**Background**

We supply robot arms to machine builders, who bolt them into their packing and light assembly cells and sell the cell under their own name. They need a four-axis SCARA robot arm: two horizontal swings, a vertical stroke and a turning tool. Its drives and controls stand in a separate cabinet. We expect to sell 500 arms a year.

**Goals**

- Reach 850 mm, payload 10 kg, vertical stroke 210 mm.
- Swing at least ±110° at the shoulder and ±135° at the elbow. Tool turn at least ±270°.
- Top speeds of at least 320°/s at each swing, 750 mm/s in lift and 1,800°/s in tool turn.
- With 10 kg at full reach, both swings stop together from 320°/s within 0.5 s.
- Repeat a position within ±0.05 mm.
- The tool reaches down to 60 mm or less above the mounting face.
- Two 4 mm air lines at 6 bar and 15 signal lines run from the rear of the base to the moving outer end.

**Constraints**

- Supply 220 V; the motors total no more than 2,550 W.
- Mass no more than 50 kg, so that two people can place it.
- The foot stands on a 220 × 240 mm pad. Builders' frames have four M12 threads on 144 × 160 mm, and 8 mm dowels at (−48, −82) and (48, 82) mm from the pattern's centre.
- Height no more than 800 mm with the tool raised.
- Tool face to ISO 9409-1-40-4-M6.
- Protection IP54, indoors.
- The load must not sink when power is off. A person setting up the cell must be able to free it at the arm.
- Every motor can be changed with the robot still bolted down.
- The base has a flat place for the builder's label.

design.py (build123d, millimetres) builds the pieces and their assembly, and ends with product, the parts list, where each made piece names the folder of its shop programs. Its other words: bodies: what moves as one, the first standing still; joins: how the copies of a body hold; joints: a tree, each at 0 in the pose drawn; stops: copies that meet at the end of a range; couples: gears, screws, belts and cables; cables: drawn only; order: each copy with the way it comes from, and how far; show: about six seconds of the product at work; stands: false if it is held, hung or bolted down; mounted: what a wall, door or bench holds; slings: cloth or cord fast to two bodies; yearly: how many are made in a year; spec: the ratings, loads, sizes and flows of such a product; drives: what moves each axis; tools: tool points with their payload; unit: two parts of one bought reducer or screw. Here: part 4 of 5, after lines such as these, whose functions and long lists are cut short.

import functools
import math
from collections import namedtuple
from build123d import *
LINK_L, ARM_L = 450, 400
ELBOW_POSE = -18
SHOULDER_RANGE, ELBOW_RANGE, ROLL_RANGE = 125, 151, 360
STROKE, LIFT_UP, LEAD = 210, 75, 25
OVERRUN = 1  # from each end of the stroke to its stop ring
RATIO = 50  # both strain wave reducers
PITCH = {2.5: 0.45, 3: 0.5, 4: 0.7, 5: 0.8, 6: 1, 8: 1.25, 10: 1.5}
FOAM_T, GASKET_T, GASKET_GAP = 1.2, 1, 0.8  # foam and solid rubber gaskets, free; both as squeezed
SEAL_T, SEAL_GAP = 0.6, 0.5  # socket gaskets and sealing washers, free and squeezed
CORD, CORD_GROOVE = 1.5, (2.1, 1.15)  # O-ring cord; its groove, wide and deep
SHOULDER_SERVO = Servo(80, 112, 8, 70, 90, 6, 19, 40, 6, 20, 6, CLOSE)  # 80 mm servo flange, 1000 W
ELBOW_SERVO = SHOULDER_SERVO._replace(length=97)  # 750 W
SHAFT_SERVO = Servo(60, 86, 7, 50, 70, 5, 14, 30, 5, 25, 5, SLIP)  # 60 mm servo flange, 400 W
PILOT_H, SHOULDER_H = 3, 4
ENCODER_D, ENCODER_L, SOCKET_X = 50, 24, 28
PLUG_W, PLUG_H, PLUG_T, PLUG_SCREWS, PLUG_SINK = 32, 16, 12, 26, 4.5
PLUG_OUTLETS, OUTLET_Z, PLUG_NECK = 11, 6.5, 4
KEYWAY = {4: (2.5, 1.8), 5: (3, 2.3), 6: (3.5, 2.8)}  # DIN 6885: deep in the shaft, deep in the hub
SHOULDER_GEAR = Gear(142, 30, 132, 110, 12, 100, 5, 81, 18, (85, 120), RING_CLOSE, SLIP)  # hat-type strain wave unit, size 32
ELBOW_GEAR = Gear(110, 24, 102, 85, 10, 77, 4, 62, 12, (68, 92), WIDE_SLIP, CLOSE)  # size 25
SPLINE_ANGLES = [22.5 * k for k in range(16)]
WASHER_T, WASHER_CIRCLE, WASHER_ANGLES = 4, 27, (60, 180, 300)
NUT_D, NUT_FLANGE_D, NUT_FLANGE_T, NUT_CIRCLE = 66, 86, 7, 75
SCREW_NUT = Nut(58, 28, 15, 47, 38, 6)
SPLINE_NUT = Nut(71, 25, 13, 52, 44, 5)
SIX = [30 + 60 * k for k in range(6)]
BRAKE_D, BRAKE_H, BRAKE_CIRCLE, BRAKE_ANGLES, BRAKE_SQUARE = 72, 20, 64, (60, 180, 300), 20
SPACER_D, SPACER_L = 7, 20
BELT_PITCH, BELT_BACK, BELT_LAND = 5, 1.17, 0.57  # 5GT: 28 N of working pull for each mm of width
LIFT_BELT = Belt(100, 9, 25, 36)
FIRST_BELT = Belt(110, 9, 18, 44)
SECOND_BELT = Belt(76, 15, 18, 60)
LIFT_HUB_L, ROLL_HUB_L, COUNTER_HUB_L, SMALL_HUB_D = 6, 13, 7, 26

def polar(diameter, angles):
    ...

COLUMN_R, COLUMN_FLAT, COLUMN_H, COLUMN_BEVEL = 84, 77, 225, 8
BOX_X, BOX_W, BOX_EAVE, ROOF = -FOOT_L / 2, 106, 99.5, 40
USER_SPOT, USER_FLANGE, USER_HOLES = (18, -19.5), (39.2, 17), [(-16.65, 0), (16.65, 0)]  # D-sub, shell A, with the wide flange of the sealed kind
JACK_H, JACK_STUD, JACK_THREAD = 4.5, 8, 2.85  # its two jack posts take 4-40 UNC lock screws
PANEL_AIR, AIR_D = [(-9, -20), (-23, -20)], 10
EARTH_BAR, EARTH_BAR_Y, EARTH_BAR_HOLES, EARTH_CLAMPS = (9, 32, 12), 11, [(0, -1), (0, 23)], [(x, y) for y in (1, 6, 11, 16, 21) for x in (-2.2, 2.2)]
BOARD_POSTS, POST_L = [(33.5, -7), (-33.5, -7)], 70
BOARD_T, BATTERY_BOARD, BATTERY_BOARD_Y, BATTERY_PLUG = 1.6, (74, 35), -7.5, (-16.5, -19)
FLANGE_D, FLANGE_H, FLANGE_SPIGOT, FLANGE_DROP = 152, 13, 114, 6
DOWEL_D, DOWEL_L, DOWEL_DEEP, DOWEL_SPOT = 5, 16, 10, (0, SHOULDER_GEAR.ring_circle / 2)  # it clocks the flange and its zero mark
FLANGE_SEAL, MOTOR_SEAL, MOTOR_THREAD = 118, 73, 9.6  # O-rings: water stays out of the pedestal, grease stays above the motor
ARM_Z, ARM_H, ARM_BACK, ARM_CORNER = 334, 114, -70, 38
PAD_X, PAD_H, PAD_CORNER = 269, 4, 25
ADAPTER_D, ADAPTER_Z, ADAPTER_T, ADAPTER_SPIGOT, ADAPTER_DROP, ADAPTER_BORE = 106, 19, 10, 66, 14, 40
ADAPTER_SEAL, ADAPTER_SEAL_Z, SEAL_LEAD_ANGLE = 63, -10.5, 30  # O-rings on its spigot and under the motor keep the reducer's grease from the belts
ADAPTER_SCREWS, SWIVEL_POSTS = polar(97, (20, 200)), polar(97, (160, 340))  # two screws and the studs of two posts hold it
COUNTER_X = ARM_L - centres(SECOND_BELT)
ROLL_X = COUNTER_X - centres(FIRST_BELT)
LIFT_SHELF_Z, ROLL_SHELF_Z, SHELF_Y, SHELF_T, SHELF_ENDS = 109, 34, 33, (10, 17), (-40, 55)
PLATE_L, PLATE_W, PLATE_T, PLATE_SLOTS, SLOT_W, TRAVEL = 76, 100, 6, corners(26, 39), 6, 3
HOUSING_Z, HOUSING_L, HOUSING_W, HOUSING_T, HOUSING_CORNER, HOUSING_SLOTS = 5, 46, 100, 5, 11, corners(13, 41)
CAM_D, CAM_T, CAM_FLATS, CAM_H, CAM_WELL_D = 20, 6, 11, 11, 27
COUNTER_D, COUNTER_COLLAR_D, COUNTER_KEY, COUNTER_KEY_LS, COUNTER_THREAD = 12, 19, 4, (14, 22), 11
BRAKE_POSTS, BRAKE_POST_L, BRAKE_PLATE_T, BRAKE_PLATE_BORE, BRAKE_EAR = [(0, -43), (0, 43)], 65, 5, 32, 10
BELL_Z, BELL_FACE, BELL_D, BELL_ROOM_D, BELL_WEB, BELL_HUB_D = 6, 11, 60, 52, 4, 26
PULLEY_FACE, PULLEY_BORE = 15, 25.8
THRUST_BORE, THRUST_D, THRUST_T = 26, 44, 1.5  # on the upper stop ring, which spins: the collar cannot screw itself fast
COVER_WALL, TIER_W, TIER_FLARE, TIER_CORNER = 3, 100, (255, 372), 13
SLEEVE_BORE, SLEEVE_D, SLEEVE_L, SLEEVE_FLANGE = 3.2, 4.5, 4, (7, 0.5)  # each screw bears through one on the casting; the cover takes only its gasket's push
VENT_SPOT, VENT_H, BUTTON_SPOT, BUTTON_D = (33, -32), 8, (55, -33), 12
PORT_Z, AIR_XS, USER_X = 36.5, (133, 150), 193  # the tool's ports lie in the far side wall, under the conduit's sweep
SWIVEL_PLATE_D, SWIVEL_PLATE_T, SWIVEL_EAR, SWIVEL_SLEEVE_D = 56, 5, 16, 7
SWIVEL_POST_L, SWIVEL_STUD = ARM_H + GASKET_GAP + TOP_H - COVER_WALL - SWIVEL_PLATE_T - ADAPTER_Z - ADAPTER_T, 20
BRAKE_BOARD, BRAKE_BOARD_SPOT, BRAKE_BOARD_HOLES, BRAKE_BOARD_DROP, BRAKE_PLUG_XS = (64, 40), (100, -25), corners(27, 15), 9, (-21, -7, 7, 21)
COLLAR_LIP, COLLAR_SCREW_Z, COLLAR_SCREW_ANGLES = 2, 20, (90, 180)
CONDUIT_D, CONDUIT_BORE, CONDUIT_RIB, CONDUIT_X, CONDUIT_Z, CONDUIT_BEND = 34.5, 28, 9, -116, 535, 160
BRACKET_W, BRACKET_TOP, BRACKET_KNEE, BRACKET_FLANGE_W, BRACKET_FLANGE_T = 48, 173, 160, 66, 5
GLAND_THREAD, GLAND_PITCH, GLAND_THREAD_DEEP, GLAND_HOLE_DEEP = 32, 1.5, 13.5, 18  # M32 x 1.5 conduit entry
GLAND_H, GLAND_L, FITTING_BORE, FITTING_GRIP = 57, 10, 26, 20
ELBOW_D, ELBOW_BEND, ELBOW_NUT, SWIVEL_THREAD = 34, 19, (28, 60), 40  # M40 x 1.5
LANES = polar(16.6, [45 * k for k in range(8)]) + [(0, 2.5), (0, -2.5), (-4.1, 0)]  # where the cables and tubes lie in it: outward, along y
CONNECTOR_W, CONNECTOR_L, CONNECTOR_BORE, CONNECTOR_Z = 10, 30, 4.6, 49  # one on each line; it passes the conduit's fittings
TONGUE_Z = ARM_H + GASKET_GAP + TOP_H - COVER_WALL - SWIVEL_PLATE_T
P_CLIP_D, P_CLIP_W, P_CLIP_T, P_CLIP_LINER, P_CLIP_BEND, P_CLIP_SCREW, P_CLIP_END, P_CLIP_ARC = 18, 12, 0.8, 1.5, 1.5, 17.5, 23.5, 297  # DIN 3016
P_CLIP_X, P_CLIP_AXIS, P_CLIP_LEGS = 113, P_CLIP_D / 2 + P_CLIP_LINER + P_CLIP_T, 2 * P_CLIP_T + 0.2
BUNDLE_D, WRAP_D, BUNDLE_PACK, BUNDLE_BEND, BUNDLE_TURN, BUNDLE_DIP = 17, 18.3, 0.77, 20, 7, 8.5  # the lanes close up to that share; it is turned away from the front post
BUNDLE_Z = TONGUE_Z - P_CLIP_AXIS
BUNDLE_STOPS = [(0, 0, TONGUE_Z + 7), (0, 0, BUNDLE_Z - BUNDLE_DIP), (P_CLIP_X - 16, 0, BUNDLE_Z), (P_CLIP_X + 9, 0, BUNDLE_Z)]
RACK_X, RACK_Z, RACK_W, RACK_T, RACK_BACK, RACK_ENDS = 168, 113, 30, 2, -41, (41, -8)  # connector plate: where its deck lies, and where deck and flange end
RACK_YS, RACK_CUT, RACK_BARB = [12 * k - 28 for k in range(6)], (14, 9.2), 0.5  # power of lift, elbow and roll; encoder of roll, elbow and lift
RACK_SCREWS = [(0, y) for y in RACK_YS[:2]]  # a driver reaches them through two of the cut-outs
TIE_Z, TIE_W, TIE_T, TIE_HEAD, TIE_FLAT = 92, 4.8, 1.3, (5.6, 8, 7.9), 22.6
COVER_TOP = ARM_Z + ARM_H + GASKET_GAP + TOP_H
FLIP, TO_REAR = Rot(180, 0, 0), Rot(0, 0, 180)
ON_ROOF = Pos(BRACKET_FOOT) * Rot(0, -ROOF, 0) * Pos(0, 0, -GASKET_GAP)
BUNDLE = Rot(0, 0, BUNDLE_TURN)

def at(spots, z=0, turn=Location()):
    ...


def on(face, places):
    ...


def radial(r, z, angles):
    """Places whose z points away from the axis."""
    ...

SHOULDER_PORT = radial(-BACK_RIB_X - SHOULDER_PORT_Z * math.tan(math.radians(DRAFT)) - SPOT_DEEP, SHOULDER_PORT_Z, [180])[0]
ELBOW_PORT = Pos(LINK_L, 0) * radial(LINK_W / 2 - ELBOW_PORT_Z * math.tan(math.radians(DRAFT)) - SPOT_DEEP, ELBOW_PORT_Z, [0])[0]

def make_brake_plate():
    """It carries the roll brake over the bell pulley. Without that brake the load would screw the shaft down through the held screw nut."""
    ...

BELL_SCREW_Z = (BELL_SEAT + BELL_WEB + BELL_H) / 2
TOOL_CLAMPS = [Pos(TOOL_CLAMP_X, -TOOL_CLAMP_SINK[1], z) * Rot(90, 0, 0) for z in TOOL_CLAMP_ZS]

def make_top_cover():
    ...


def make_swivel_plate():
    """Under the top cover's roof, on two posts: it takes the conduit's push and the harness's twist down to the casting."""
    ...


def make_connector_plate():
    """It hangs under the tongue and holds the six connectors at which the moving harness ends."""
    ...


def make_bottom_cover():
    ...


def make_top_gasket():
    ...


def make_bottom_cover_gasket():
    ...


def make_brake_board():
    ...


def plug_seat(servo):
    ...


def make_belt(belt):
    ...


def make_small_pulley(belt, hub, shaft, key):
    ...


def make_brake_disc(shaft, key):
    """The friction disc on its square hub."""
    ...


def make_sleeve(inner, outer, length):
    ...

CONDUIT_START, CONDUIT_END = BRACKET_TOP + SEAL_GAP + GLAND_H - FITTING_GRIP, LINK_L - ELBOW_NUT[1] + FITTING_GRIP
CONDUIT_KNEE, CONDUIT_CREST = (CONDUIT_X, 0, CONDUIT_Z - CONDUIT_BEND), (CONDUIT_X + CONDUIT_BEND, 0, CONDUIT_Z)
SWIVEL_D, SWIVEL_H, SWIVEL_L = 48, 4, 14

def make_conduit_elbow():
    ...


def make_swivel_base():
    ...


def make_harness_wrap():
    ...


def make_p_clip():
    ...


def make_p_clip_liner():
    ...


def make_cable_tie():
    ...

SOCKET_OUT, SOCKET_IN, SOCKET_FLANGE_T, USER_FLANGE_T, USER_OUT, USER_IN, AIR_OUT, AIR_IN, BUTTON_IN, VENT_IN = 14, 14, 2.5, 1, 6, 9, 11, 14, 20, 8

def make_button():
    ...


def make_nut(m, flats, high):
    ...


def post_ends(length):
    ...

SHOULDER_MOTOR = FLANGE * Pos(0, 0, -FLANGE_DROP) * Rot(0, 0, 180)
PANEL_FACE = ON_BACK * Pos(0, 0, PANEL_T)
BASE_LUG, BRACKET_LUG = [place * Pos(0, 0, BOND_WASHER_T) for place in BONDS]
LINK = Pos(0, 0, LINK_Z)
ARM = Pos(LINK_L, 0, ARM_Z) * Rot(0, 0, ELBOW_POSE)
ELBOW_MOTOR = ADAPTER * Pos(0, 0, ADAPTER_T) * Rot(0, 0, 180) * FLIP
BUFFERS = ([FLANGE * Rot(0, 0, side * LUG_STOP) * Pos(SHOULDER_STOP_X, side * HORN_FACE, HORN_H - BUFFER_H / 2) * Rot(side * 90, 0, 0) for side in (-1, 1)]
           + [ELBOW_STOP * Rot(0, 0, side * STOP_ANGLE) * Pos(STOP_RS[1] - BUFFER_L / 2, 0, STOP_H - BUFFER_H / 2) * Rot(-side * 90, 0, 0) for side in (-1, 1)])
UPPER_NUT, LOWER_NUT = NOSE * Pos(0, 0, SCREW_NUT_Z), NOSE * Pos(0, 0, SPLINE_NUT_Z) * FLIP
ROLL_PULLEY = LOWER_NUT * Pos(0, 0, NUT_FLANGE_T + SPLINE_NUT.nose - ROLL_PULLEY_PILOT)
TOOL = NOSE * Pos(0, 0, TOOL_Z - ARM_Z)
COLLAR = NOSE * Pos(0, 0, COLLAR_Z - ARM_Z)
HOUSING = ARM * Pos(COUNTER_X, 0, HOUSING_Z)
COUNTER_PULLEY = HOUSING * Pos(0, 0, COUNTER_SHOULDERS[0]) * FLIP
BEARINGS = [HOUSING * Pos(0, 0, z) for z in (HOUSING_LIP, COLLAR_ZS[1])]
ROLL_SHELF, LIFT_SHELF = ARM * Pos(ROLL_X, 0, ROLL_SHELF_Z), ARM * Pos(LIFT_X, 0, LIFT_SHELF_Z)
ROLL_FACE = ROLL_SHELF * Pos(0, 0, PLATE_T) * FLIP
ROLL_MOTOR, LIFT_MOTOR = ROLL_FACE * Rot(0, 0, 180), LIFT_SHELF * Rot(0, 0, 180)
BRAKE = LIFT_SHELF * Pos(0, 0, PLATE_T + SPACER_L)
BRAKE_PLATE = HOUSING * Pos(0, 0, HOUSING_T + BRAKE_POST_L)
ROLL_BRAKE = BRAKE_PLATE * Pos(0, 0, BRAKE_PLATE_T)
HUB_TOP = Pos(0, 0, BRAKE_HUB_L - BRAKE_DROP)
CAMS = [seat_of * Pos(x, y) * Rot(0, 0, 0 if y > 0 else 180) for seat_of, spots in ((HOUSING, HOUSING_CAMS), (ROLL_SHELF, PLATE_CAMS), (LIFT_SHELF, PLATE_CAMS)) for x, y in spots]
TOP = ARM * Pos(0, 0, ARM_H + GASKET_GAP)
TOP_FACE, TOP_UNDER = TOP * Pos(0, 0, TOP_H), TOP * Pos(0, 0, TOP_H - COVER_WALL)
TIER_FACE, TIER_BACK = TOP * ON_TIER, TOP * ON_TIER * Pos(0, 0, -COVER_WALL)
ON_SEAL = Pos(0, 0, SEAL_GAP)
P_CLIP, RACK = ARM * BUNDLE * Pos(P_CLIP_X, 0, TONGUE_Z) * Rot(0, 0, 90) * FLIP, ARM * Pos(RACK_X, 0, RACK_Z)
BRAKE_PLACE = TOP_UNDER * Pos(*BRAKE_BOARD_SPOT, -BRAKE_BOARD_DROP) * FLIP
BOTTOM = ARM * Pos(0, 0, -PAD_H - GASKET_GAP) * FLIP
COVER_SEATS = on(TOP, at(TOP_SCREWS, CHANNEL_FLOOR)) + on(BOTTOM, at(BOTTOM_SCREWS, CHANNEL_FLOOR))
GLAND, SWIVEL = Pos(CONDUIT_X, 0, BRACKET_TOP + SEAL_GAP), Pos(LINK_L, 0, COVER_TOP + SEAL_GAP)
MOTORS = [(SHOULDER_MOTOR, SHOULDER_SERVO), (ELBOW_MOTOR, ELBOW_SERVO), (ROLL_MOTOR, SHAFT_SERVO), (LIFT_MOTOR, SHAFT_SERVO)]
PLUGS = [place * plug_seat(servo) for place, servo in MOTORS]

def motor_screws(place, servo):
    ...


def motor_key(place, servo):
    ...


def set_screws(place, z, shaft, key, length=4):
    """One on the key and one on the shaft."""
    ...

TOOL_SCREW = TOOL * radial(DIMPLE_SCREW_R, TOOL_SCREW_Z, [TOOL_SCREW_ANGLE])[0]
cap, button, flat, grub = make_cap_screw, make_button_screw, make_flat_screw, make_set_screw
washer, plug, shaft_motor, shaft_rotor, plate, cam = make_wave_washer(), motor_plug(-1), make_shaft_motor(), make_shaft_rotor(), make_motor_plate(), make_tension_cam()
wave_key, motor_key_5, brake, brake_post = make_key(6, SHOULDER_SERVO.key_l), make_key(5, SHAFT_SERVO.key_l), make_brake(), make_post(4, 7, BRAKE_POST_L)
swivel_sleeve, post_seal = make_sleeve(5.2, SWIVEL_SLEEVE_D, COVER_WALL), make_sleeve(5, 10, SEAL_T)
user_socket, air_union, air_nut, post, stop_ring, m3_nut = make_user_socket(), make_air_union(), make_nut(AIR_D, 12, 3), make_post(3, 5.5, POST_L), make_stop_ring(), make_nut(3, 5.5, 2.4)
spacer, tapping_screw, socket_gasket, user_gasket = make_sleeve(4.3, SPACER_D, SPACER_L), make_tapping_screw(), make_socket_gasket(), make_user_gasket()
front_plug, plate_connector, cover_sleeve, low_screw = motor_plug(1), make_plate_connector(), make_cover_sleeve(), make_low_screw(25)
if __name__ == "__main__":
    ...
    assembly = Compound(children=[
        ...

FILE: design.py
        COUNTER_PULLEY * make_small_pulley(SECOND_BELT, COUNTER_HUB_L, COUNTER_D, COUNTER_KEY),  # Counter pulley-1
        *[place * grub(4, 5) for place in set_screws(HOUSING * Pos(0, 0, BELL_Z), BELL_SCREW_Z, COUNTER_D, COUNTER_KEY, 5) + set_screws(COUNTER_PULLEY, COUNTER_HUB_L / 2, COUNTER_D, COUNTER_KEY, 5)],  # Counter set screw
        *[place * cap(5, 14, 1) for place in on(HOUSING, at(HOUSING_SLOTS, HOUSING_T))],  # Housing screw
        *[place * plate for place in (ROLL_FACE, LIFT_SHELF)],  # Motor plate
        *[place * cap(5, 16, 1) for shelf in (ROLL_SHELF, LIFT_SHELF) for place in on(shelf, at(PLATE_SLOTS, PLATE_T))],  # Plate screw
        *[place * shaft_motor for place in (ROLL_MOTOR, LIFT_MOTOR)],  # Shaft motor
        *[place * shaft_rotor for place in (ROLL_FACE, LIFT_SHELF)],  # Shaft rotor
        *[place * cap(5, 12) for motor in MOTORS[2:] for place in motor_screws(*motor)],  # Shaft motor screw
        *[motor_key(place, SHAFT_SERVO) * motor_key_5 for place in (ROLL_FACE, LIFT_SHELF)],  # Motor key
        ROLL_FACE * Pos(0, 0, SHOULDER_H) * make_small_pulley(FIRST_BELT, ROLL_HUB_L, SHAFT_SERVO.shaft, SHAFT_SERVO.key),  # Roll motor pulley-1
        LIFT_SHELF * Pos(0, 0, SHOULDER_H) * make_small_pulley(LIFT_BELT, LIFT_HUB_L, SHAFT_SERVO.shaft, SHAFT_SERVO.key),  # Lift motor pulley-1
        *[place * grub(4, 4) for face, hub in ((ROLL_FACE, ROLL_HUB_L), (LIFT_SHELF, LIFT_HUB_L)) for place in set_screws(face, SHOULDER_H + hub / 2, SHAFT_SERVO.shaft, SHAFT_SERVO.key)],  # Motor set screw
        ARM * Pos(ROLL_X, 0, HOUSING_Z + BELL_Z + BELL_FACE / 2) * make_belt(FIRST_BELT),  # First roll belt-1
        ROLL_PULLEY * Pos(COUNTER_X - ARM_L, 0, PULLEY_FACE / 2) * make_belt(SECOND_BELT),  # Second roll belt-1
        LIFT_SHELF * Pos(0, 0, SHOULDER_H + LIFT_HUB_L + 2 + LIFT_BELT.width / 2) * make_belt(LIFT_BELT),  # Lift belt-1
        *[place * Pos(0, -TRAVEL) * cam for place in CAMS],  # Tension cam
        *[place * Pos(0, 0, CAM_H) * cap(5, 20) for place in CAMS],  # Cam screw
        *[place * spacer for place in on(BRAKE, at(polar(BRAKE_CIRCLE, BRAKE_ANGLES), -SPACER_L))],  # Brake spacer
        BRAKE * brake,  # Brake-1
        BRAKE * make_brake_disc(SHAFT_SERVO.shaft, SHAFT_SERVO.key),  # Brake disc-1
        *[place * cap(4, 45) for place in on(BRAKE, at(polar(BRAKE_CIRCLE, BRAKE_ANGLES), BRAKE_H))],  # Brake screw
        BRAKE * HUB_TOP * make_sleeve(5.3, 20, 1.5),  # Hub washer-1
        BRAKE * HUB_TOP * Pos(0, 0, 1.5) * cap(5, 12),  # Hub screw-1
        *[place * brake_post for place in on(BRAKE_PLATE, at(BRAKE_POSTS))],  # Brake post
        *[place * flat(4, 12) for place in on(HOUSING, at(BRAKE_POSTS, 0, FLIP))],  # Brake post screw
        BRAKE_PLATE * make_brake_plate(),  # Brake plate-1
        *[place * cap(4, 14) for place in on(ROLL_BRAKE, at(BRAKE_POSTS))],  # Brake plate screw
        ROLL_BRAKE * brake,  # Roll brake-1
        ROLL_BRAKE * make_brake_disc(COUNTER_D, COUNTER_KEY),  # Roll brake disc-1
        *[place * cap(4, 25) for place in on(ROLL_BRAKE, at(polar(BRAKE_CIRCLE, BRAKE_ANGLES), BRAKE_H))],  # Roll brake screw
        ROLL_BRAKE * HUB_TOP * make_sleeve(4.3, 20, 1.25),  # Roll hub washer-1
        ROLL_BRAKE * HUB_TOP * Pos(0, 0, 1.25) * cap(4, 10),  # Roll hub screw-1
        ARM * Pos(0, 0, ARM_H) * make_top_gasket(),  # Top gasket-1
        TOP * make_top_cover(),  # Top cover-1
        ARM * Pos(0, 0, -PAD_H) * FLIP * make_bottom_cover_gasket(),  # Bottom cover gasket-1
        BOTTOM * make_bottom_cover(),  # Bottom cover-1
        *[place * cover_sleeve for place in COVER_SEATS],  # Cover sleeve
        *[place * Pos(0, 0, SLEEVE_FLANGE[1]) * cap(3, 10) for place in COVER_SEATS],  # Cover screw
        *[place * m3_nut for place in on(TIER_BACK * Pos(USER_X, 0), at(USER_HOLES, 0, FLIP))],  # User socket nut
        TOP_FACE * Pos(*BUTTON_SPOT) * make_sleeve(BUTTON_D, 14.5, SEAL_T),  # Button seal-1
        TOP_FACE * Pos(*BUTTON_SPOT, SEAL_GAP) * make_button(),  # Brake button-1
        TOP_UNDER * Pos(*BUTTON_SPOT) * FLIP * make_nut(BUTTON_D, 14, 3),  # Button nut-1
        BRAKE_PLACE * make_brake_board(),  # Brake board-1
        *[place * tapping_screw for place in on(BRAKE_PLACE, at(BRAKE_BOARD_HOLES, BOARD_T))],  # Board screw
        TOP_FACE * make_sleeve(SWIVEL_THREAD, SWIVEL_D, SEAL_T),  # Swivel seal-1
        TOP_FACE * ON_SEAL * make_swivel_base(),  # Swivel base-1
        TOP_UNDER * Pos(0, 0, -SWIVEL_PLATE_T) * make_swivel_plate(),  # Swivel plate-1
        TOP_UNDER * Pos(0, 0, -SWIVEL_PLATE_T) * FLIP * make_nut(SWIVEL_THREAD, 46, 5),  # Swivel nut-1
        *[place * swivel_sleeve for place in on(TOP_UNDER, at(SWIVEL_POSTS))],  # Swivel sleeve
        *[place * post_seal for place in on(TOP_FACE, at(SWIVEL_POSTS))],  # Swivel screw seal
        *[place * button(5, 20) for place in on(TOP_FACE, at(SWIVEL_POSTS, SEAL_GAP))],  # Swivel screw
        ARM * BUNDLE * make_harness_wrap(),  # Harness wrap-1
        P_CLIP * make_p_clip(),  # P-clip-1
        P_CLIP * make_p_clip_liner(),  # P-clip liner-1
        P_CLIP * Pos(P_CLIP_SCREW, 0, P_CLIP_LEGS) * button(5, 6),  # P-clip screw-1
        ARM * Pos(ROLL_X, 0, TIE_Z) * make_cable_tie(),  # Cable tie-1
        RACK * make_connector_plate(),  # Connector plate-1
        *[place * cap(4, 6) for place in on(RACK, at(RACK_SCREWS, TONGUE_Z - RACK_Z - RACK_T, FLIP))],  # Connector plate screw
        *[RACK * Pos(0, y) * plate_connector for y in RACK_YS[:3]],  # Arm power connector
        *[RACK * Pos(0, y) * plate_connector for y in RACK_YS[3:]],  # Arm signal connector
        SWIVEL * make_conduit_elbow(),  # Conduit elbow-1
    ])


# ================================================================ the product
def copies(piece, first, last=None):
    return [f"{piece}-{k}" for k in range(first, (last or first) + 1)]


def ones(*pieces):
    return [f"{piece}-1" for piece in pieces]


def point(place, x=0, y=0, z=0):
    return [round(v, 3) for v in (place * Pos(x, y, z)).position]


def heading(place, x=0, y=0, z=1):
    return [round(v, 5) for v in ((place * Pos(x, y, z)).position - place.position).normalized()]


def threads(places, d, start, end, male=False, pitch=None):
    return [{"male": male, "d": d, "pitch": pitch or PITCH[d], "from": point(place, z=-start), "to": point(place, z=-end)} for place in places]


def made(folder, material, finish, **more):
    return {"folder": folder, "material": material, "finish": finish, **more}


def unit(name, material, finish, grams, tapped=(), **more):
    return {"bought": name, "material": material, "finish": finish, "grams": grams, **({"threads": tapped} if tapped else {}), **more}


def standard(name, finish="black steel"):
    return {"bought": name, "finish": finish}


def servo_pieces(name, watts, torque, servo, grams):
    sold = f"AC servo motor {watts} W, 220 V, {torque} N m, 3000 rpm, {servo.frame} mm frame, absolute encoder, shaft seal"
    return {
        f"{name} motor": unit(sold, "aluminium, electrical steel and copper", "black paint", grams[0], threads(on(plug_seat(servo), at(polar(PLUG_SCREWS, (0, 180)))), 2.5, 0, 6)),
        f"{name} rotor": unit(sold, "steel and magnets", "bright steel", grams[1], threads([Pos(0, 0, servo.reach)], servo.end_screw, 0, 15)),
    }

def gear_pieces(name, size, gear, grams, hub_face):
    sold = f"strain wave reducer, hat-type unit {size}, {RATIO} to 1, with crossed roller bearing and lip seal"
    return {
        f"{name} circular spline": unit(sold, "alloy steel", "bright steel", grams[0], threads(at(polar(gear.spline_circle, SPLINE_ANGLES), 0, FLIP), gear.screw, gear.spline_h, gear.spline_h + 13)),
        f"{name} flexspline": unit(sold, "alloy steel", "blackened steel", grams[1]),
        f"{name} wave generator": unit(sold, "bearing steel", "bright steel", grams[2], threads(at(polar(WASHER_CIRCLE, WASHER_ANGLES), gear.hub_end, hub_face), 3, 0, 9)),
        f"{name} spline seal": standard(f"ORING {gear.seals[0]}x{CORD}", "black rubber"),
        f"{name} ring seal": standard(f"ORING {gear.seals[1]}x{CORD}", "black rubber"),
    }


def pulley_piece(belt, hub, shaft, key, grams):
    r = SMALL_HUB_D / 2
    tapped = threads(radial(r, hub / 2, [0]), 4, 0, r - shaft / 2 - KEYWAY[key][1]) + threads(radial(r, hub / 2, [90]), 4, 0, r - shaft / 2)
    return unit(f"timing pulley 5GT, {belt.small} teeth, {belt.width} mm belt, bore {shaft}, keyway", "aluminium 6061", "aluminium", grams, tapped)


def belt_piece(belt):
    return unit(f"timing belt 5GT, high-torque, {belt.width} wide, endless, {belt.teeth * BELT_PITCH} long, {belt.teeth} teeth", "rubber", "black rubber", round(0.017 * belt.teeth * belt.width), flexible=True)


def key_piece(size, length):
    return unit(f"parallel key DIN6885 A {size} x {size} x {length}, steel C45", "steel C45", "bright steel", round(size * size * length * 0.0073, 1))


def washer_screw(length):
    return unit(f"socket cap screw M5 x {length} with captive washer", "steel", "black steel", 4.5, threads([Location()], 5, 0, length - 1, True))


def sealing_washer(size, grams):
    return unit(f"sealing washer for {size}, {SEAL_T} thick", "rubber NBR", "black rubber", grams)


def standoff(m, flats, length, material, finish, grams):
    return unit(f"hexagon standoff M{m} x {length}, female-female, {flats} across flats, {material}", material, finish, grams, threads(post_ends(length), m, 0, 3 * m))


def line_connector(contacts, kind="in-line", grams=4):
    return unit(f"{kind} connector pair, keyed and latched, {contacts}", "PA6", "white plastic", grams)


def lock_nut(name, material, finish, grams, d, pitch, high):
    return unit(name, material, finish, grams, threads([FLIP], d, 0, high, pitch=pitch))


WHITE, BLUE, PALE_BLUE, STEEL = "#ebebf0 paint", "#8ea6dd plastic", "#a9cff3 plastic", "stainless steel"
SPLINE_SET = "ball screw spline 25 x 25, hollow shaft, with rotary screw nut and rotary spline nut, both sealed and with wipers"
BRAKE_SET, ROLL_BRAKE_SET = [f"spring-applied brake 3.2 N m, 24 V 10 W, 72 x 20, square hub, bore {d}" for d in (SHAFT_SERVO.shaft, COUNTER_D)]
GLAND_SET = "straight swivel conduit fitting M32 x 1.5, for 34.5 mm conduit"
SWIVEL_SET = "swivel conduit elbow 90 deg, M40 x 1.5 with two flats and a bell mouth, for 34.5 mm conduit"
P_CLIP_SET = f"rubber-lined steel P-clip, {P_CLIP_D} mm, band {P_CLIP_W} wide, M5"
POWER_CONTACTS, SIGNAL_CONTACTS = [f"{contacts}, with coding pegs, set differently on each line" for contacts in ("4 contacts, 300 V, 20 A", "16 contacts, 50 V, 2 A")]
AIR_SET = "push-in pneumatic bulkhead union M10 x 1, 4 mm tube, 10 bar"
BUTTON_SET = "stainless brake release push button, M12 x 0.75, momentary, 24 V 2 A"

PIECES = {
    "Pedestal": made("pedestal", "aluminium A356", WHITE),
    "Inner link": made("inner_link", "aluminium A356", WHITE),
    "Outer arm": made("outer_arm", "aluminium A356", WHITE),
    "Shoulder flange": made("shoulder_flange", "aluminium 6061-T6", "aluminium"),
    "Elbow adapter": made("elbow_adapter", "aluminium 6061-T6", "aluminium"),
    "Elbow stop": made("elbow_stop", "mild steel S235", "nickel"),
    "Conduit bracket": made("conduit_bracket", "aluminium 6061-T6", "black paint"),
    "Top cover": made("top_cover", "ABS", BLUE),
    "Bottom cover": made("bottom_cover", "ABS", BLUE),
    "Shoulder cap": made("shoulder_cap", "ABS", PALE_BLUE),
    "Name plate": made("name_plate", "aluminium 5052-H32", "#a4a4aa paint"),
    "Rear panel": made("rear_panel", "stainless steel 304", STEEL),
    "Bottom plate": made("bottom_plate", "steel DC01", "zinc steel"),
    "Bottom gasket": made("bottom_gasket", "foam", "black rubber"),  # all five: closed-cell silicone sponge
    "Panel gasket": made("panel_gasket", "foam", "black rubber"),
    "Bracket gasket": made("bracket_gasket", "rubber NBR", "black rubber"),
    "Top gasket": made("top_gasket", "foam", "#e4e4ea rubber"),
    "Bottom cover gasket": made("bottom_cover_gasket", "foam", "#e4e4ea rubber"),
    "Wave washer": made("wave_washer", "free-cutting steel 11SMnPb30", "blackened steel"),
    "Motor plate": made("motor_plate", "mild steel S235", "zinc steel"),
    "Tension cam": made("tension_cam", "free-cutting steel 11SMnPb30", "blackened steel"),
    "Counter housing": made("counter_housing", "aluminium 6061-T6", "aluminium"),
    "Countershaft": made("countershaft", "steel C45", "blackened steel"),
    "Bell pulley": made("bell_pulley", "aluminium 6061-T6", "aluminium"),
    "Lift pulley": made("lift_pulley", "aluminium 6061-T6", "aluminium"),
    "Roll pulley": made("roll_pulley", "aluminium 6061-T6", "aluminium"),
    "Stop ring": made("stop_ring", "rubber NBR", "black rubber"),
    "Tool flange": made("tool_flange", "steel C45", "nickel"),
    "Top collar": made("top_collar", "steel C45", "nickel"),
    "Battery board": made("battery_board", "FR4", "green"),
    "Brake board": made("brake_board", "FR4", "green"),
    "Brake plate": made("brake_plate", "mild steel S235", "zinc steel"),
    "Bearing spacer": made("bearing_spacer", "aluminium 6061-T6", "aluminium"),
    "Swivel plate": made("swivel_plate", "mild steel S235", "zinc steel"),
    "Cap gasket": made("cap_gasket", "foam", "#e4e4ea rubber"),
    "Stop buffer": made("stop_buffer", "rubber NBR", "#cfcfd4 rubber"),  # 90 Shore A
    "Connector plate": made("connector_plate", "mild steel S235", "zinc steel"),
    **servo_pieces("Shoulder", 1000, 3.18, SHOULDER_SERVO, (2350, 750)),
    **servo_pieces("Elbow", 750, 2.39, ELBOW_SERVO, (1850, 600)),
    **servo_pieces("Shaft", 400, 1.27, SHAFT_SERVO, (900, 280)),
    "Motor plug": unit("servo motor plug, power 20 A and encoder, keyed, rear outlet", "PBT", "black plastic", 15),
    **{f"{name} motor plug": unit("servo motor plug, power 20 A and encoder, keyed, front outlet", "PBT", "black plastic", 15) for name in ("Roll", "Lift")},
    **gear_pieces("Shoulder", 32, SHOULDER_GEAR, (1200, 1350, 410), FLIP),
    **gear_pieces("Elbow", 25, ELBOW_GEAR, (540, 580, 220), Location()),
    "Shaft": unit(SPLINE_SET, "bearing steel", "bright steel", 820),
    "Screw nut": unit(SPLINE_SET, "bearing steel", "bright steel", 560, threads(at(polar(SCREW_NUT.circle, SIX), NUT_FLANGE_T + SCREW_NUT.nose), SCREW_NUT.screw, 0, 14)),
    "Spline nut": unit(SPLINE_SET, "bearing steel", "bright steel", 720, threads(at(polar(SPLINE_NUT.circle, SIX), NUT_FLANGE_T + SPLINE_NUT.nose), SPLINE_NUT.screw, 0, 14)),
    "Screw nut ring": unit(SPLINE_SET, "bearing steel", "grey steel", 440),
    "Spline nut ring": unit(SPLINE_SET, "bearing steel", "grey steel", 340),
    "Brake": unit(BRAKE_SET, "steel and copper", "zinc steel", 350),
    "Brake disc": unit(BRAKE_SET, "steel hub with linings", "blackened steel", 30),
    "Roll brake": unit(ROLL_BRAKE_SET, "steel and copper", "zinc steel", 350),
    "Roll brake disc": unit(ROLL_BRAKE_SET, "steel hub with linings", "blackened steel", 32),
    "Brake post": standoff(4, 7, BRAKE_POST_L, "steel", "zinc steel", 19),
    "Roll hub washer": unit("large washer 4.3 x 20 x 1.25, steel", "steel", "zinc steel", 2.9),
    "Brake spacer": unit("spacer sleeve 4.3 x 7 x 20, steel", "steel", "zinc steel", 3.8),
    "Hub washer": unit("large washer 5.3 x 20 x 1.5, steel", "steel", "zinc steel", 3.4),
    "Roll motor pulley": pulley_piece(FIRST_BELT, ROLL_HUB_L, SHAFT_SERVO.shaft, SHAFT_SERVO.key, 27),
    "Lift motor pulley": pulley_piece(LIFT_BELT, LIFT_HUB_L, SHAFT_SERVO.shaft, SHAFT_SERVO.key, 39),
    "Counter pulley": pulley_piece(SECOND_BELT, COUNTER_HUB_L, COUNTER_D, COUNTER_KEY, 29),
    "First roll belt": belt_piece(FIRST_BELT),
    "Second roll belt": belt_piece(SECOND_BELT),
    "Lift belt": belt_piece(LIFT_BELT),
    "Bearing inner ring": standard("BEARING 6202", "bright steel"),  # both bearings 2RS: sealed, and greased for life
    "Bearing outer ring": standard("BEARING 6202", "bright steel"),
    "Circlip": unit("bore circlip DIN 472 35 x 1.5, groove 37 x 1.6", "spring steel", "blackened steel", 3.3, flexible=True),
    "Wave key": key_piece(6, SHOULDER_SERVO.key_l),
    "Motor key": key_piece(5, SHAFT_SERVO.key_l),
    "Counter key": key_piece(COUNTER_KEY, COUNTER_KEY_LS[0]),
    "Bell key": key_piece(COUNTER_KEY, COUNTER_KEY_LS[1]),
    "Flange seal": standard(f"ORING {FLANGE_SEAL}x{CORD}", "black rubber"),
    "Thrust washer": unit(f"PTFE-lined steel thrust washer {THRUST_BORE} x {THRUST_D} x {THRUST_T}", "steel and PTFE", "grey steel", 11),
    "Flange dowel": standard(f"ISO2338 {DOWEL_D}x{DOWEL_L}", "bright steel"),
    "Motor seal": standard(f"ORING {MOTOR_SEAL}x{CORD}", "black rubber"),
    "Adapter seal": standard(f"ORING {ADAPTER_SEAL}x{CORD}", "black rubber"),
    "Screw seal": sealing_washer("M3", 0.02),
    "Swivel screw seal": sealing_washer("M5", 0.04),
    "Union seal": sealing_washer(f"M{AIR_D}", 0.04),
    "Button seal": sealing_washer(f"M{BUTTON_D}", 0.04),
    "Gland seal": sealing_washer(f"M{GLAND_THREAD}", 0.4),
    "Swivel seal": sealing_washer(f"M{SWIVEL_THREAD}", 0.4),
    "Conduit": unit("corrugated flexible conduit hose 34.5 mm, polyamide", "PA6", "black plastic", 130, flexible=True),
    "Conduit gland": unit(GLAND_SET, "PA6", "black plastic", 35),
    "Gland base": unit(GLAND_SET, "PA6", "black plastic", 20, threads([Location()], GLAND_THREAD, 0, GLAND_L, True, GLAND_PITCH)),
    "Gland insert": unit(f"split multi-hole sealing insert for conduit fittings of {FITTING_BORE} mm bore, {len(LANES)} holes", "rubber NBR", "black rubber", 4),
    "Conduit elbow": unit(SWIVEL_SET, "PA6", "black plastic", 50),
    "Swivel base": unit(SWIVEL_SET, "PA6", "black plastic", 10, threads([Location()], SWIVEL_THREAD, 0, SWIVEL_L, True, 1.5)),
    "Swivel nut": lock_nut("polyamide back nut for conduit fittings, M40 x 1.5", "PA6", "black plastic", 4, SWIVEL_THREAD, 1.5, 5),
    "Swivel post": unit(f"male-female hexagon standoff M5 x {SWIVEL_POST_L:g} + {SWIVEL_STUD}, 8 across flats, steel", "steel", "zinc steel", 57,
                        threads([Location()], 5, 0, SWIVEL_STUD, True) + threads([Pos(0, 0, SWIVEL_POST_L)], 5, 0, 15)),
    "Cover sleeve": unit(f"flanged compression limiter for M3, {SLEEVE_BORE} x {SLEEVE_D} x {SLEEVE_L}, flange {SLEEVE_FLANGE[0]} x {SLEEVE_FLANGE[1]}", "stainless steel 304", STEEL, 0.4),
    "Swivel sleeve": unit(f"spacer sleeve 5.2 x {SWIVEL_SLEEVE_D} x {COVER_WALL}, stainless steel", "stainless steel 304", STEEL, 0.4),
    "Power connector": line_connector(POWER_CONTACTS),
    "Signal connector": line_connector(SIGNAL_CONTACTS),
    "Brake connector": line_connector("small housing, 3 contacts, 50 V, 5 A", grams=2),
    "Arm power connector": line_connector(POWER_CONTACTS, "snap-in panel"),
    "Arm signal connector": line_connector(SIGNAL_CONTACTS, "snap-in panel"),
    "Harness wrap": unit(f"spiral cable wrap for a {BUNDLE_D} mm bundle, PTFE", "PTFE", "white plastic", 10, flexible=True),
    "P-clip": unit(P_CLIP_SET, "steel", "zinc steel", 7.5, flexible=True),
    "P-clip liner": unit(P_CLIP_SET, "rubber EPDM", "black rubber", 1.5),
    "Cable tie": unit(f"cable tie {TIE_W} x 300, heat-stabilised nylon, 220 N", "PA66", "black plastic", 2),
    "Earth bar": unit("earth terminal bar, 10 spring clamps for 2.5 mm2, 24 A", "brass", "tin", 24, threads(at(EARTH_BAR_HOLES), 3, 0, 6)),
    "Earth lock washer": unit("toothed lock washer DIN 6797 A 3.2", "spring steel", "zinc steel", 0.05),
    "Jack post": unit("D-sub jack post, 4-40 UNC female, M3 x 8 male", "brass", "nickel", 0.9, threads([Location()], 3, 0, JACK_STUD, True)),
    "Vent plug": unit("membrane vent plug M10 x 1, IP67", "stainless steel 304", STEEL, 9, threads([Location()], AIR_D, 0, VENT_IN - 0.5, True, 1)),
    "Power socket": unit("circular flange connector, 33 mm flange, holes 26 apart, 23 crimp contacts, 250 V, 13 A each", "aluminium", "nickel", 55),
    "Encoder socket": unit("circular flange connector, 33 mm flange, holes 26 apart, 24 pins, 50 V, 3 A", "aluminium", "nickel", 50),
    "Socket gasket": unit("flange gasket for circular connectors, 33 mm flange", "rubber NBR", "black rubber", 0.4),
    "User gasket": unit("flange gasket for D-sub connectors, shell A", "rubber NBR", "black rubber", 0.3),
    "User socket": unit("sealed D-sub connector, shell A, 15 crimp sockets, 50 V, 3 A, IP67 mated or open", "steel and PBT", "nickel", 8),
    "Air union": unit(AIR_SET, "brass", "nickel", 11, threads([Location()], AIR_D, 0, AIR_IN - 1, True, 1)),
    "Air union nut": lock_nut("hex lock nut M10x1, 12 across flats, 3 high", "brass", "nickel", 1.2, AIR_D, 1, 3),
    "Brake button": unit(BUTTON_SET, "stainless steel 304", STEEL, 6, threads([Location()], BUTTON_D, 0, 12, True, 0.75)),
    "Button nut": lock_nut(BUTTON_SET, "brass", "nickel", 1.1, BUTTON_D, 0.75, 3),
    "Earth terminal": unit("bare earth lug, 4.3 mm eye, for 2.5 mm2 wire", "copper", "tin", 1),
    "Bracket earth terminal": unit("bare earth lug, angled 90 deg, 4.3 mm eye, for 2.5 mm2 wire", "copper", "tin", 1),
    "Bond washer": unit("toothed lock washer DIN 6797 A 4.3", "spring steel", "zinc steel", 0.1),
    "Board post": standoff(3, 5.5, POST_L, "brass", "brass", 14),
    "Lift pulley screw": unit("low head socket cap screw DIN 7984 M6 x 25", "stainless steel 304", STEEL, 7, threads([Location()], 6, 0, 25, True)),
    "Housing screw": washer_screw(14),
    "Plate screw": washer_screw(16),
    **{name: standard(size, STEEL) for name, size in {
        "Name plate screw": "ISO7380 M3x6", "Socket screw": "ISO7380 M3x6", "Post screw": "ISO7380 M3x8", "Earth bar screw": "ISO7380 M3x8", "User socket nut": "ISO4032 M3",
        "Panel screw": "ISO10642 M4x10", "Gland set screw": "ISO4026 M4x8", "Grease plug": "ISO7380 M5x8", "Earth screw": "ISO4762 M4x20", "Earth nut": "ISO4032 M4", "Bracket screw": "ISO4762 M4x14",
        "Bottom plate screw": "ISO10642 M4x12", "Cap screw": "ISO10642 M4x12", "Cover screw": "ISO4762 M3x10", "Board screw": "TAPPING 2.9x9.5",
        "Swivel screw": "ISO7380 M5x20", "Tool clamp screw": "ISO4762 M4x20", "Collar screw": "ISO4026 M5x10",
        "Tool set screw": "ISO4026 M5x10", "Arm earth screw": "ISO4762 M4x6", "Bond screw": "ISO4762 M4x8", "P-clip screw": "ISO7380 M5x6", "Connector plate screw": "ISO4762 M4x6"}.items()},
    "Shoulder stop screw": standard("ISO4762 M8x16", "zinc steel"),  # both class 12.9
    "Elbow stop screw": standard("ISO4762 M10x16", "zinc steel"),
    **{name: standard(size) for name, size in {
        "Joint motor screw": "ISO4762 M6x16", "Plug screw": "ISO4762 M2.5x12", "Wave centre screw": "ISO4762 M6x16", "Wave washer screw": "ISO4762 M3x10",
        "Shoulder spline screw": "ISO4762 M5x35", "Shoulder ring screw": "ISO4762 M5x55", "Elbow ring screw": "ISO4762 M4x35", "Elbow spline screw": "ISO4762 M4x30",
        "Adapter screw": "ISO4762 M5x20", "Stop block screw": "ISO4762 M6x20", "Nut ring screw": "ISO4762 M5x16", "Roll pulley screw": "ISO4762 M5x12",
        "Counter set screw": "ISO4026 M4x5", "Motor set screw": "ISO4026 M4x4", "Shaft motor screw": "ISO4762 M5x12", "Cam screw": "ISO4762 M5x20",
        "Brake screw": "ISO4762 M4x45", "Hub screw": "ISO4762 M5x12", "Brake post screw": "ISO10642 M4x12", "Brake plate screw": "ISO4762 M4x14", "Roll brake screw": "ISO4762 M4x25",
        "Roll hub screw": "ISO4762 M4x10"}.items()},
}

ARM_CONNECTORS = copies("Arm power connector", 1, 3) + copies("Arm signal connector", 1, 3)
BODIES = {
    "base": ones("Pedestal"),
    "shoulder rotor": ones("Shoulder rotor", "Wave key", "Shoulder wave generator", "Wave washer", "Wave centre screw") + copies("Wave washer screw", 1, 3),
    "link": ones("Inner link", "Shoulder circular spline", "Shoulder spline seal", "Cap gasket", "Shoulder cap", "Shoulder stop screw", "Elbow stop screw", "Elbow flexspline", "Elbow ring seal")
    + copies("Shoulder spline screw", 1, 16) + copies("Cap screw", 1, 6) + copies("Grease plug", 1, 2) + copies("Elbow ring screw", 1, 12),
    "arm": ones("Outer arm", "Elbow circular spline", "Elbow spline seal", "Elbow adapter", "Elbow motor", "Elbow stop", "Screw nut ring", "Spline nut ring", "Counter housing", "Circlip", "Lift motor plug",
                "First roll belt", "Second roll belt", "Lift belt", "Brake", "Top gasket", "Top cover", "Bottom cover gasket", "Bottom cover", "Brake button", "Button nut", "Brake board", "Swivel base", "Swivel nut",
                "Brake plate", "Roll brake", "Arm earth screw", "Button seal", "Swivel seal", "Swivel plate", "Bearing spacer", "Vent plug",
                "Roll motor plug", "Harness wrap", "P-clip", "P-clip liner", "P-clip screw", "Connector plate", "Adapter seal", "Cable tie")
    + copies("Elbow spline screw", 1, 16) + copies("Adapter screw", 1, 2) + copies("Joint motor screw", 5, 8) + copies("Motor plug", 2) + copies("Plug screw", 3, 8) + copies("Stop block screw", 1, 2)
    + copies("Nut ring screw", 1, 12) + copies("Bearing outer ring", 1, 2) + copies("Housing screw", 1, 4) + copies("Motor plate", 1, 2) + copies("Plate screw", 1, 8) + copies("Shaft motor", 1, 2)
    + copies("Shaft motor screw", 1, 8) + copies("Tension cam", 1, 6) + copies("Cam screw", 1, 6) + copies("Brake spacer", 1, 3) + copies("Brake screw", 1, 3) + copies("Stop buffer", 3, 4)
    + copies("Cover screw", 1, 15) + copies("User gasket", 2) + copies("User socket", 2) + copies("Jack post", 3, 4) + copies("User socket nut", 1, 2) + copies("Air union", 3, 4) + copies("Air union nut", 3, 5)
    + copies("Board screw", 1, 4) + copies("Brake post", 1, 2) + copies("Brake post screw", 1, 2) + copies("Brake plate screw", 1, 2) + copies("Roll brake screw", 1, 3)
    + copies("Swivel post", 1, 2) + copies("Swivel sleeve", 1, 2) + copies("Swivel screw seal", 1, 2) + copies("Swivel screw", 1, 2)
    + copies("Earth terminal", 2) + copies("Union seal", 3, 5) + copies("Screw seal", 7, 8) + copies("Grease plug", 3) + copies("Cover sleeve", 1, 15)
    + copies("Connector plate screw", 1, 2) + copies("Motor seal", 2) + ARM_CONNECTORS,
    "elbow rotor": ones("Elbow rotor", "Elbow wave generator") + ["Wave key-2", "Wave washer-2", "Wave centre screw-2"] + copies("Wave washer screw", 4, 6),
    "spline nut": ones("Spline nut", "Roll pulley") + ["Stop ring-2"] + copies("Roll pulley screw", 1, 6),
    "countershaft": ones("Countershaft", "Bell pulley", "Counter pulley", "Counter key", "Bell key", "Roll brake disc", "Roll hub washer", "Roll hub screw") + copies("Bearing inner ring", 1, 2) + copies("Counter set screw", 1, 4),
    "roll rotor": ones("Shaft rotor", "Motor key", "Roll motor pulley") + copies("Motor set screw", 1, 2),
    "quill": ones("Shaft", "Tool flange", "Tool set screw", "Top collar") + copies("Tool clamp screw", 1, 2) + copies("Collar screw", 1, 2),
    "screw nut": ones("Screw nut", "Lift pulley", "Stop ring", "Thrust washer") + copies("Lift pulley screw", 1, 6),
    "lift rotor": ones("Lift motor pulley", "Brake disc", "Hub washer", "Hub screw") + ["Shaft rotor-2", "Motor key-2"] + copies("Motor set screw", 3, 4),
    "gland": ones("Conduit gland", "Conduit"),
    "swivel": ones("Conduit elbow"),
}


def hinge(name, on_body, moves, place, **more):
    return {"name": name, "type": "hinge", "on": on_body, "moves": moves, "at": point(place), "axis": [0, 0, 1], **more}


LIFT_ENDS = [LIFT_UP - STROKE - OVERRUN, LIFT_UP + OVERRUN]
JOINTS = [
    hinge("shoulder", "base", "link", LINK, range=[-SHOULDER_RANGE, SHOULDER_RANGE]),
    hinge("elbow", "link", "arm", ARM * Pos(0, 0, -20), range=[-ELBOW_RANGE - ELBOW_POSE, ELBOW_RANGE - ELBOW_POSE]),
    hinge("roll", "arm", "spline nut", LOWER_NUT, range=[-ROLL_RANGE, ROLL_RANGE]),
    {"name": "lift", "type": "slide", "on": "spline nut", "moves": "quill", "at": point(LOWER_NUT), "axis": [0, 0, 1], "range": LIFT_ENDS},
    hinge("shoulder rotor", "base", "shoulder rotor", SHOULDER_MOTOR),
    hinge("elbow rotor", "arm", "elbow rotor", ELBOW_MOTOR),
    hinge("countershaft", "arm", "countershaft", BEARINGS[1]),
    hinge("roll rotor", "arm", "roll rotor", ROLL_FACE),
    hinge("screw nut", "arm", "screw nut", UPPER_NUT),
    hinge("lift rotor", "arm", "lift rotor", LIFT_SHELF),
    # The two conduit fittings have no drive and no stop; their ranges are as far as the conduit leads them
    hinge("gland", "base", "gland", GLAND, range=[-SHOULDER_RANGE, SHOULDER_RANGE]),
    hinge("swivel", "arm", "swivel", SWIVEL, range=[ELBOW_POSE - 165, ELBOW_POSE + 165]),
]


def put(names, way=(0, 0, 1), travel=60, **more):
    return {"put": names if isinstance(names, list) else [names], "from": list(way), "travel": travel, **more}


def first(names):
    return {"put": names if isinstance(names, list) else [names]}


def wound(name):
    return {"put": [name], "in_place": "wound"}


def each(piece, start, places, travel=25):
    """Screws that come in along their own axes."""
    return [put(f"{piece}-{start + k}", heading(place), travel) for k, place in enumerate(places)]


ABOVE, BELOW, BEHIND, FORWARD = (0, 0, 1), (0, 0, -1), (-1, 0, 0), heading(ARM, 1, 0, 0)


def joint_drive(name, k, mounts, way, more=()):
    """Motor, mount and plug, put together on the bench; way: where the motor's shaft points."""
    back, (place, servo) = tuple(-v for v in way), MOTORS[k - 1]
    return {"group": f"{name.lower()} drive", "steps": [
        first(ones(f"{name} motor", f"{name} rotor")),
        put(f"Wave key-{k}", heading(place, 1, 0, 0), 40),
        *[put(mount, way) for mount in mounts],
        put(copies("Joint motor screw", 4 * k - 3, 4 * k), back, 130),
        put(f"Motor plug-{k}", heading(PLUGS[k - 1])),
        put(copies("Plug screw", 2 * k - 1, 2 * k), heading(PLUGS[k - 1])),
        *more,
    ]}


def wave_steps(name, k, way):
    return [put(f"{name} wave generator-1", way), put(f"Wave washer-{k}", way), put([f"Wave centre screw-{k}"] + copies("Wave washer screw", 3 * k - 2, 3 * k), way)]


def belt_drive(name, k, face, hub, plug_name, way):
    back = tuple(-v for v in way)
    return {"group": f"{name.lower()} drive", "steps": [
        first([f"Shaft motor-{k}", f"Shaft rotor-{k}"]),
        put(f"Motor key-{k}", FORWARD, 40),
        put(f"{name} motor pulley-1", way),
        *each("Motor set screw", 2 * k - 1, set_screws(face, SHOULDER_H + hub / 2, SHAFT_SERVO.shaft, SHAFT_SERVO.key), 40),
        put(f"Motor plate-{k}", way),
        put(copies("Shaft motor screw", 4 * k - 3, 4 * k), back, 100),
        put(plug_name, heading(PLUGS[k + 1])),
        put(copies("Plug screw", 2 * k + 3, 2 * k + 4), heading(PLUGS[k + 1])),
    ]}


def tensioners(k):
    return [put(copies("Tension cam", 2 * k - 1, 2 * k), ABOVE, 150), put(copies("Cam screw", 2 * k - 1, 2 * k), ABOVE, 150)]


TIER_OUT, TIER_IN = heading(TIER_FACE), heading(TIER_FACE, 0, 0, -1)
ORDER = [
    first("Pedestal-1"),
    put(ones("Flange dowel", "Flange seal")),
    joint_drive("Shoulder", 1, ones("Motor seal", "Shoulder flange"), ABOVE, each("Stop buffer", 1, BUFFERS[:2], 15)),
    put("@shoulder drive", ABOVE, 150),
    put("Shoulder ring seal-1"),
    put(ones("Shoulder circular spline", "Shoulder flexspline")),
    *wave_steps("Shoulder", 1, ABOVE),
    put(copies("Shoulder ring screw", 1, 12), ABOVE, 80),  # drawn up crosswise while the motor turns slowly, so that the ring settles on the cam
    put("Shoulder spline seal-1"),
    {"group": "link", "steps": [
        first("Inner link-1"),
        put("Shoulder stop screw-1", BELOW, 30),
        put("Elbow stop screw-1", ABOVE, 30),
        *each("Grease plug", 1, (SHOULDER_PORT, ELBOW_PORT)),
        put("Elbow ring seal-1"),
        put(ones("Elbow circular spline", "Elbow flexspline")),
        put(copies("Elbow ring screw", 1, 12)),
    ]},
    put("@link"),
    put(copies("Shoulder spline screw", 1, 16), ABOVE, 70),
    put("Cap gasket-1"),
    put("Shoulder cap-1"),
    put(copies("Cap screw", 1, 6)),
    put("Elbow spline seal-1"),
    {"group": "arm", "steps": [
        first("Outer arm-1"),
        put("Elbow stop-1", BELOW),
        put(copies("Stop block screw", 1, 2), BELOW),
        *each("Stop buffer", 3, BUFFERS[2:], 15),
        put("Grease plug-3", FORWARD, 35),
        put(ones("Spline nut ring", "Spline nut"), BELOW, 90),  # its cage keeps its balls in
        put(copies("Nut ring screw", 7, 12), BELOW),
        put(ones("Shaft", "Screw nut ring", "Screw nut"), ABOVE, 280),  # the screw nut never leaves its shaft; both nuts still turn freely
        put(copies("Nut ring screw", 1, 6)),
        put("Roll pulley-1", BELOW, 160),
        put(copies("Roll pulley screw", 1, 6), BELOW),
        put("Lift pulley-1", ABOVE, 200),
        put(copies("Lift pulley screw", 1, 6)),
        put("Stop ring-1", ABOVE, 200),
        put("Thrust washer-1", ABOVE, 200),
        put("Stop ring-2", BELOW, 160),
    ]},
    put("@arm"),
    put(copies("Elbow spline screw", 1, 16), ABOVE, 150),
    joint_drive("Elbow", 2, ["Motor seal-2"] + ones("Elbow adapter", "Adapter seal"), BELOW, wave_steps("Elbow", 2, BELOW)),
    put("@elbow drive", ABOVE, 160),
    put(copies("Adapter screw", 1, 2) + copies("Swivel post", 1, 2), ABOVE, 150),
    {"group": "countershaft", "steps": [
        {"group": "spindle", "steps": [
            first("Countershaft-1"),
            put(["Bearing inner ring-1", "Bearing outer ring-1"], BELOW),
            put("Bearing spacer-1", ABOVE, 80),
            put(["Bearing inner ring-2", "Bearing outer ring-2"]),
        ]},
        first("Counter housing-1"),
        put("@spindle", ABOVE, 95),
        put("Circlip-1", ABOVE, 40),
        put(ones("Counter key", "Bell key"), FORWARD, 40),
        put("Bell pulley-1", ABOVE, 90),
        put("Counter pulley-1", BELOW),
        *each("Counter set screw", 1, set_screws(HOUSING, 0, COUNTER_D, COUNTER_KEY) + set_screws(COUNTER_PULLEY, 0, COUNTER_D, COUNTER_KEY), 60),
        put(copies("Brake post", 1, 2)),
        put(copies("Brake post screw", 1, 2), BELOW),
    ]},
    put("@countershaft", ABOVE, 180),
    put(copies("Housing screw", 1, 4), ABOVE, 150),  # these and the plate screws are tightened only when their belts are taut
    wound("Second roll belt-1"),
    *tensioners(1),
    belt_drive("Roll", 1, ROLL_FACE, ROLL_HUB_L, "Roll motor plug-1", BELOW),
    put("@roll drive", ABOVE, 140),
    put(copies("Plate screw", 1, 4), ABOVE, 130),
    wound("First roll belt-1"),  # it is hung on the motor's pulley on the bench, and drawn over the bell pulley in the open
    *tensioners(2),
    put("Brake plate-1", ABOVE, 100),
    put(copies("Brake plate screw", 1, 2), ABOVE, 100),
    put(ones("Roll brake", "Roll brake disc"), ABOVE, 100),
    put(copies("Roll brake screw", 1, 3), ABOVE, 100),
    put("Roll hub washer-1", ABOVE, 100),
    put("Roll hub screw-1", ABOVE, 100),
    belt_drive("Lift", 2, LIFT_SHELF, LIFT_HUB_L, "Lift motor plug-1", ABOVE),
    put("@lift drive", ABOVE, 140),
    wound("Lift belt-1"),  # the loose drive is slid toward the nose, further than its slots would let it, so that the belt passes the pulleys' rims
    put(copies("Plate screw", 5, 8)),
    *tensioners(3),
    put(copies("Brake spacer", 1, 3)),
    put(ones("Brake", "Brake disc")),
    put(copies("Brake screw", 1, 3)),
    put("Hub washer-1"),
    put("Hub screw-1"),
    # On the bench the harness is drawn through bracket, gland, conduit, elbow and top cover, connector by connector. These hang on it, and are fitted in turn
    {"group": "bracket", "steps": [
        {"group": "gland", "steps": [first(ones("Gland base", "Conduit gland")), put("Gland insert-1", BELOW, 25)]},
        first("Conduit bracket-1"),
        put("Gland seal-1"),
        put("@gland", ABOVE, 30),
        put("Gland set screw-1", BEHIND, 20),
        *[put(name, heading(BRACKET_LUG), 20) for name in ("Bond washer-2", "Bracket earth terminal-1", "Bond screw-2")],
    ]},
    put("Bracket gasket-1", heading(ON_ROOF), 40),
    put("@bracket", heading(ON_ROOF), 40),
    put(copies("Bracket screw", 1, 4), heading(ON_ROOF), 40),
    {"group": "top cover", "steps": [
        first("Top cover-1"),
        put(ones("Swivel seal", "Button seal") + ["Union seal-5"]),
        put(ones("Swivel base", "Conduit elbow")),
        put("Swivel plate-1", BELOW),
        put(ones("Vent plug", "Brake button")),
        put(ones("Swivel nut", "Button nut") + ["Air union nut-5"], BELOW),
        put(["User gasket-2"] + copies("Union seal", 3, 4), TIER_OUT, 30),
        put(copies("Air union", 3, 4) + ["User socket-2"], TIER_OUT, 30),
        put(copies("Screw seal", 7, 8), TIER_OUT, 30),
        put(copies("Jack post", 3, 4), TIER_OUT, 30),
        put(copies("Air union nut", 3, 4) + copies("User socket nut", 1, 2), TIER_IN, 20),
        put("Brake board-1", BELOW),
        put(copies("Board screw", 1, 4), BELOW),
        put("Connector plate-1", BELOW),
        put(copies("Connector plate screw", 1, 2), BELOW, 70),
        {"put": ARM_CONNECTORS, "path": [[0, 0, CONNECTOR_L / 2 + 1], [round(RACK_W * v, 3) for v in FORWARD]]},
        wound("Harness wrap-1"),
        {"put": ones("P-clip", "P-clip liner"), "in_place": "opened"},  # it is screwed down with the elbow pointing straight back, in the middle of its turn
        put("P-clip screw-1", BELOW),
    ]},
    put("Top gasket-1", ABOVE, 220),
    # With the cover held 100 mm up on the shaft, the three motors' leads are plugged in under the connector plate, the brakes' leads to their board, the earth wire is screwed on and the tie is closed
    put("Earth terminal-2", ABOVE, 160),
    put("Arm earth screw-1", ABOVE, 160),
    {"put": ones("Cable tie"), "in_place": "tied"},
    put("@top cover", ABOVE, 195),
    put(copies("Cover sleeve", 1, 11)),
    put(copies("Cover screw", 1, 11)),
    put(copies("Swivel sleeve", 1, 2), ABOVE, 8),
    put(copies("Swivel screw seal", 1, 2), ABOVE, 8),
    put(copies("Swivel screw", 1, 2), ABOVE, 25),
    put("Conduit-1", ABOVE, 30),  # it is bent to snap into each fitting in turn
    put("Bottom cover gasket-1", BELOW, 160),
    put("Bottom cover-1", BELOW, 160),
    put(copies("Cover sleeve", 12, 15), BELOW),
    put(copies("Cover screw", 12, 15), BELOW),
    put("Top collar-1"),
    *each("Collar screw", 1, on(COLLAR, radial(0, 0, COLLAR_SCREW_ANGLES))),
    put("Tool flange-1", BELOW),
    *each("Tool set screw", 1, [TOOL_SCREW]),
    *each("Tool clamp screw", 1, on(TOOL, TOOL_CLAMPS), 40),
    {"group": "rear panel", "steps": [
        first("Rear panel-1"),
        put(copies("Socket gasket", 1, 2) + ["User gasket-1"] + copies("Union seal", 1, 2) + copies("Screw seal", 1, 4), BEHIND),
        put(ones("Power socket", "Encoder socket", "User socket") + copies("Air union", 1, 2), BEHIND),
        put(copies("Socket screw", 1, 8) + copies("Screw seal", 5, 6), BEHIND),
        put(copies("Jack post", 1, 2), BEHIND),
        put(copies("Air union nut", 1, 2) + copies("Earth lock washer", 1, 2) + ones("Earth terminal"), (1, 0, 0)),
        put(ones("Earth screw", "Earth bar"), (1, 0, 0)),
        put(["Earth nut-1"] + copies("Earth bar screw", 1, 2), BEHIND),
        put(copies("Board post", 1, 2), (1, 0, 0)),
        put(copies("Post screw", 1, 2), BEHIND),
        put("Battery board-1", (1, 0, 0)),
        put(copies("Post screw", 3, 4), (1, 0, 0)),
    ]},
    put("Panel gasket-1", BEHIND),
    # The panel's leads are plugged to the harness and to the shoulder motor's outside the window, and their loops are pushed in
    put(copies("Power connector", 1, 4) + copies("Signal connector", 1, 5) + ones("Brake connector"), BEHIND, 160),
    put("@rear panel", BEHIND, 100),
    put(copies("Panel screw", 1, 4), BEHIND),
    *[put(name, BELOW, 30) for name in ("Bond washer-1", "Earth terminal-3", "Bond screw-1")],
    put("Bottom gasket-1", BELOW),
    put("Bottom plate-1", BELOW),
    put(copies("Bottom plate screw", 1, 6), BELOW),
    put("Name plate-1", (0, -1, 0)),
    put(copies("Name plate screw", 1, 4), (0, -1, 0)),
]

BEND = 3.3  # a cable's bend radius, in diameters
KNEE_BEND = 28
OUTLET_R, OUTLET_Y, OUTLET_DROP = SOCKET_X + OUTLET_Z, PLUG_OUTLETS / 2, (ENCODER_L - PLUG_H) / 2
SHOULDER_OUTLET = COLUMN_H - FLANGE_DROP - SHOULDER_SERVO.length + OUTLET_DROP
ELBOW_OUTLET = ADAPTER_Z + ADAPTER_T + ELBOW_SERVO.length - OUTLET_DROP
ROLL_OUTLET = ROLL_SHELF_Z + PLATE_T + SHAFT_SERVO.length - ENCODER_L + OUTLET_DROP
LIFT_OUTLET = LIFT_SHELF_Z - SHAFT_SERVO.length + ENCODER_L - OUTLET_DROP
COVER_FACE, SOCKET_BACK, USER_BACK = COVER_TOP - ARM_Z, SOCKET_IN - SEAL_GAP, USER_IN - SEAL_GAP
AIR_BACK, BUTTON_BACK = AIR_IN - SEAL_GAP, BUTTON_IN - SEAL_GAP

BOARD_FACE = COVER_FACE - COVER_WALL - BRAKE_BOARD_DROP - BOARD_T
PORT_RUN, HIGH_RUN, MIDDLE_RUN, LOW_RUN = ARM_H + GASKET_GAP + PORT_Z, 141, 136, 131  # heights in the arm, under the cover
LIFT_RUN, ELBOW_RUN, ROLL_RUN, INNER_LANE, OUTER_LANE = 73, 82, 66, 38, 46.5  # and beside the motors, where the service loops lie
SHELF_RUN, LOOP_Z = 58, 118  # and of the tied leads: on their way from the tie, and in their loops above it
SHOULDER_RUN, UPPER_RUN, CENTRE_RUN, LOWER_RUN = 96, 91, 85, 79  # and in the pedestal


def rounded(stops, r):
    """Points and headings along straight runs between the stops, with round corners."""
    stops = [Vector(stop) for stop in stops]
    ways = [(b - a).normalized() for a, b in zip(stops, stops[1:])]
    marks = [(stops[0], ways[0])]
    for corner, a, b in zip(stops[1:], ways, ways[1:]):
        if a.get_angle(b) < 0.5:
            continue
        half = math.radians(a.get_angle(b)) / 2
        reach, sag = r * math.tan(half), r * (1 / math.cos(half) - 1)
        marks += [(corner - a * reach, a), (corner + (b - a).normalized() * sag, (a + b).normalized()), (corner + b * reach, b)]
    return marks + [(stops[-1], ways[-1])]


def run(body, place, stops, d):
    return [[body, point(place, *spot), heading(place, *way)] for spot, way in rounded(stops, BEND * d)]


def bundle_run(lane):
    """Inside the wrap, up to the clip."""
    up, side = [BUNDLE_PACK * v for v in lane]
    return [["arm", point(ARM * BUNDLE, *(spot + Vector(-way.Z * up, side, way.X * up))), heading(ARM * BUNDLE, *way)] for spot, way in rounded(BUNDLE_STOPS, BUNDLE_BEND)[:-1]]


def past_clip(k, along=0):
    """Where lane k leaves the wrap."""
    up, side = [BUNDLE_PACK * v for v in LANES[k]]
    return point(BUNDLE, BUNDLE_STOPS[-1][0] + along, side, BUNDLE_Z + up)


def conduit_run(lane):
    """Through the bracket, the gland, the conduit and its elbow."""
    def mark(body, x, z, lean):
        place = Pos(x, 0, z) * Rot(0, lean, 0)
        return [body, point(place, -lane[0], lane[1]), heading(place)]

    def arc(body, x, z, r, leans):
        return [mark(body, x - r * math.cos(math.radians(lean)), z + r * math.sin(math.radians(lean)), lean) for lean in leans]

    knee = BRACKET_KNEE + KNEE_BEND * math.tan(math.radians(ROOF / 2))
    return (arc("base", CONDUIT_X + KNEE_BEND, knee, KNEE_BEND, (-ROOF, 0)) + [mark("base", CONDUIT_X, CONDUIT_START, 0)]
            + arc("gland", CONDUIT_CREST[0], CONDUIT_KNEE[2], CONDUIT_BEND, (0, 30, 60, 90)) + [mark("swivel", LINK_L - ELBOW_NUT[1], CONDUIT_Z, 90)]
            + arc("swivel", LINK_L - ELBOW_BEND, CONDUIT_Z - ELBOW_BEND, ELBOW_BEND, (90, 120, 150, 180)))


def behind(spot, depth, dx=0, dy=0):
    """The back of what sits in the rear panel."""
    return point(PANEL_FACE, spot[0] + dx, spot[1] + dy, -depth)


def cable(d, colour, through):
    return {"d": d, "finish": f"{colour} plastic", "through": through}
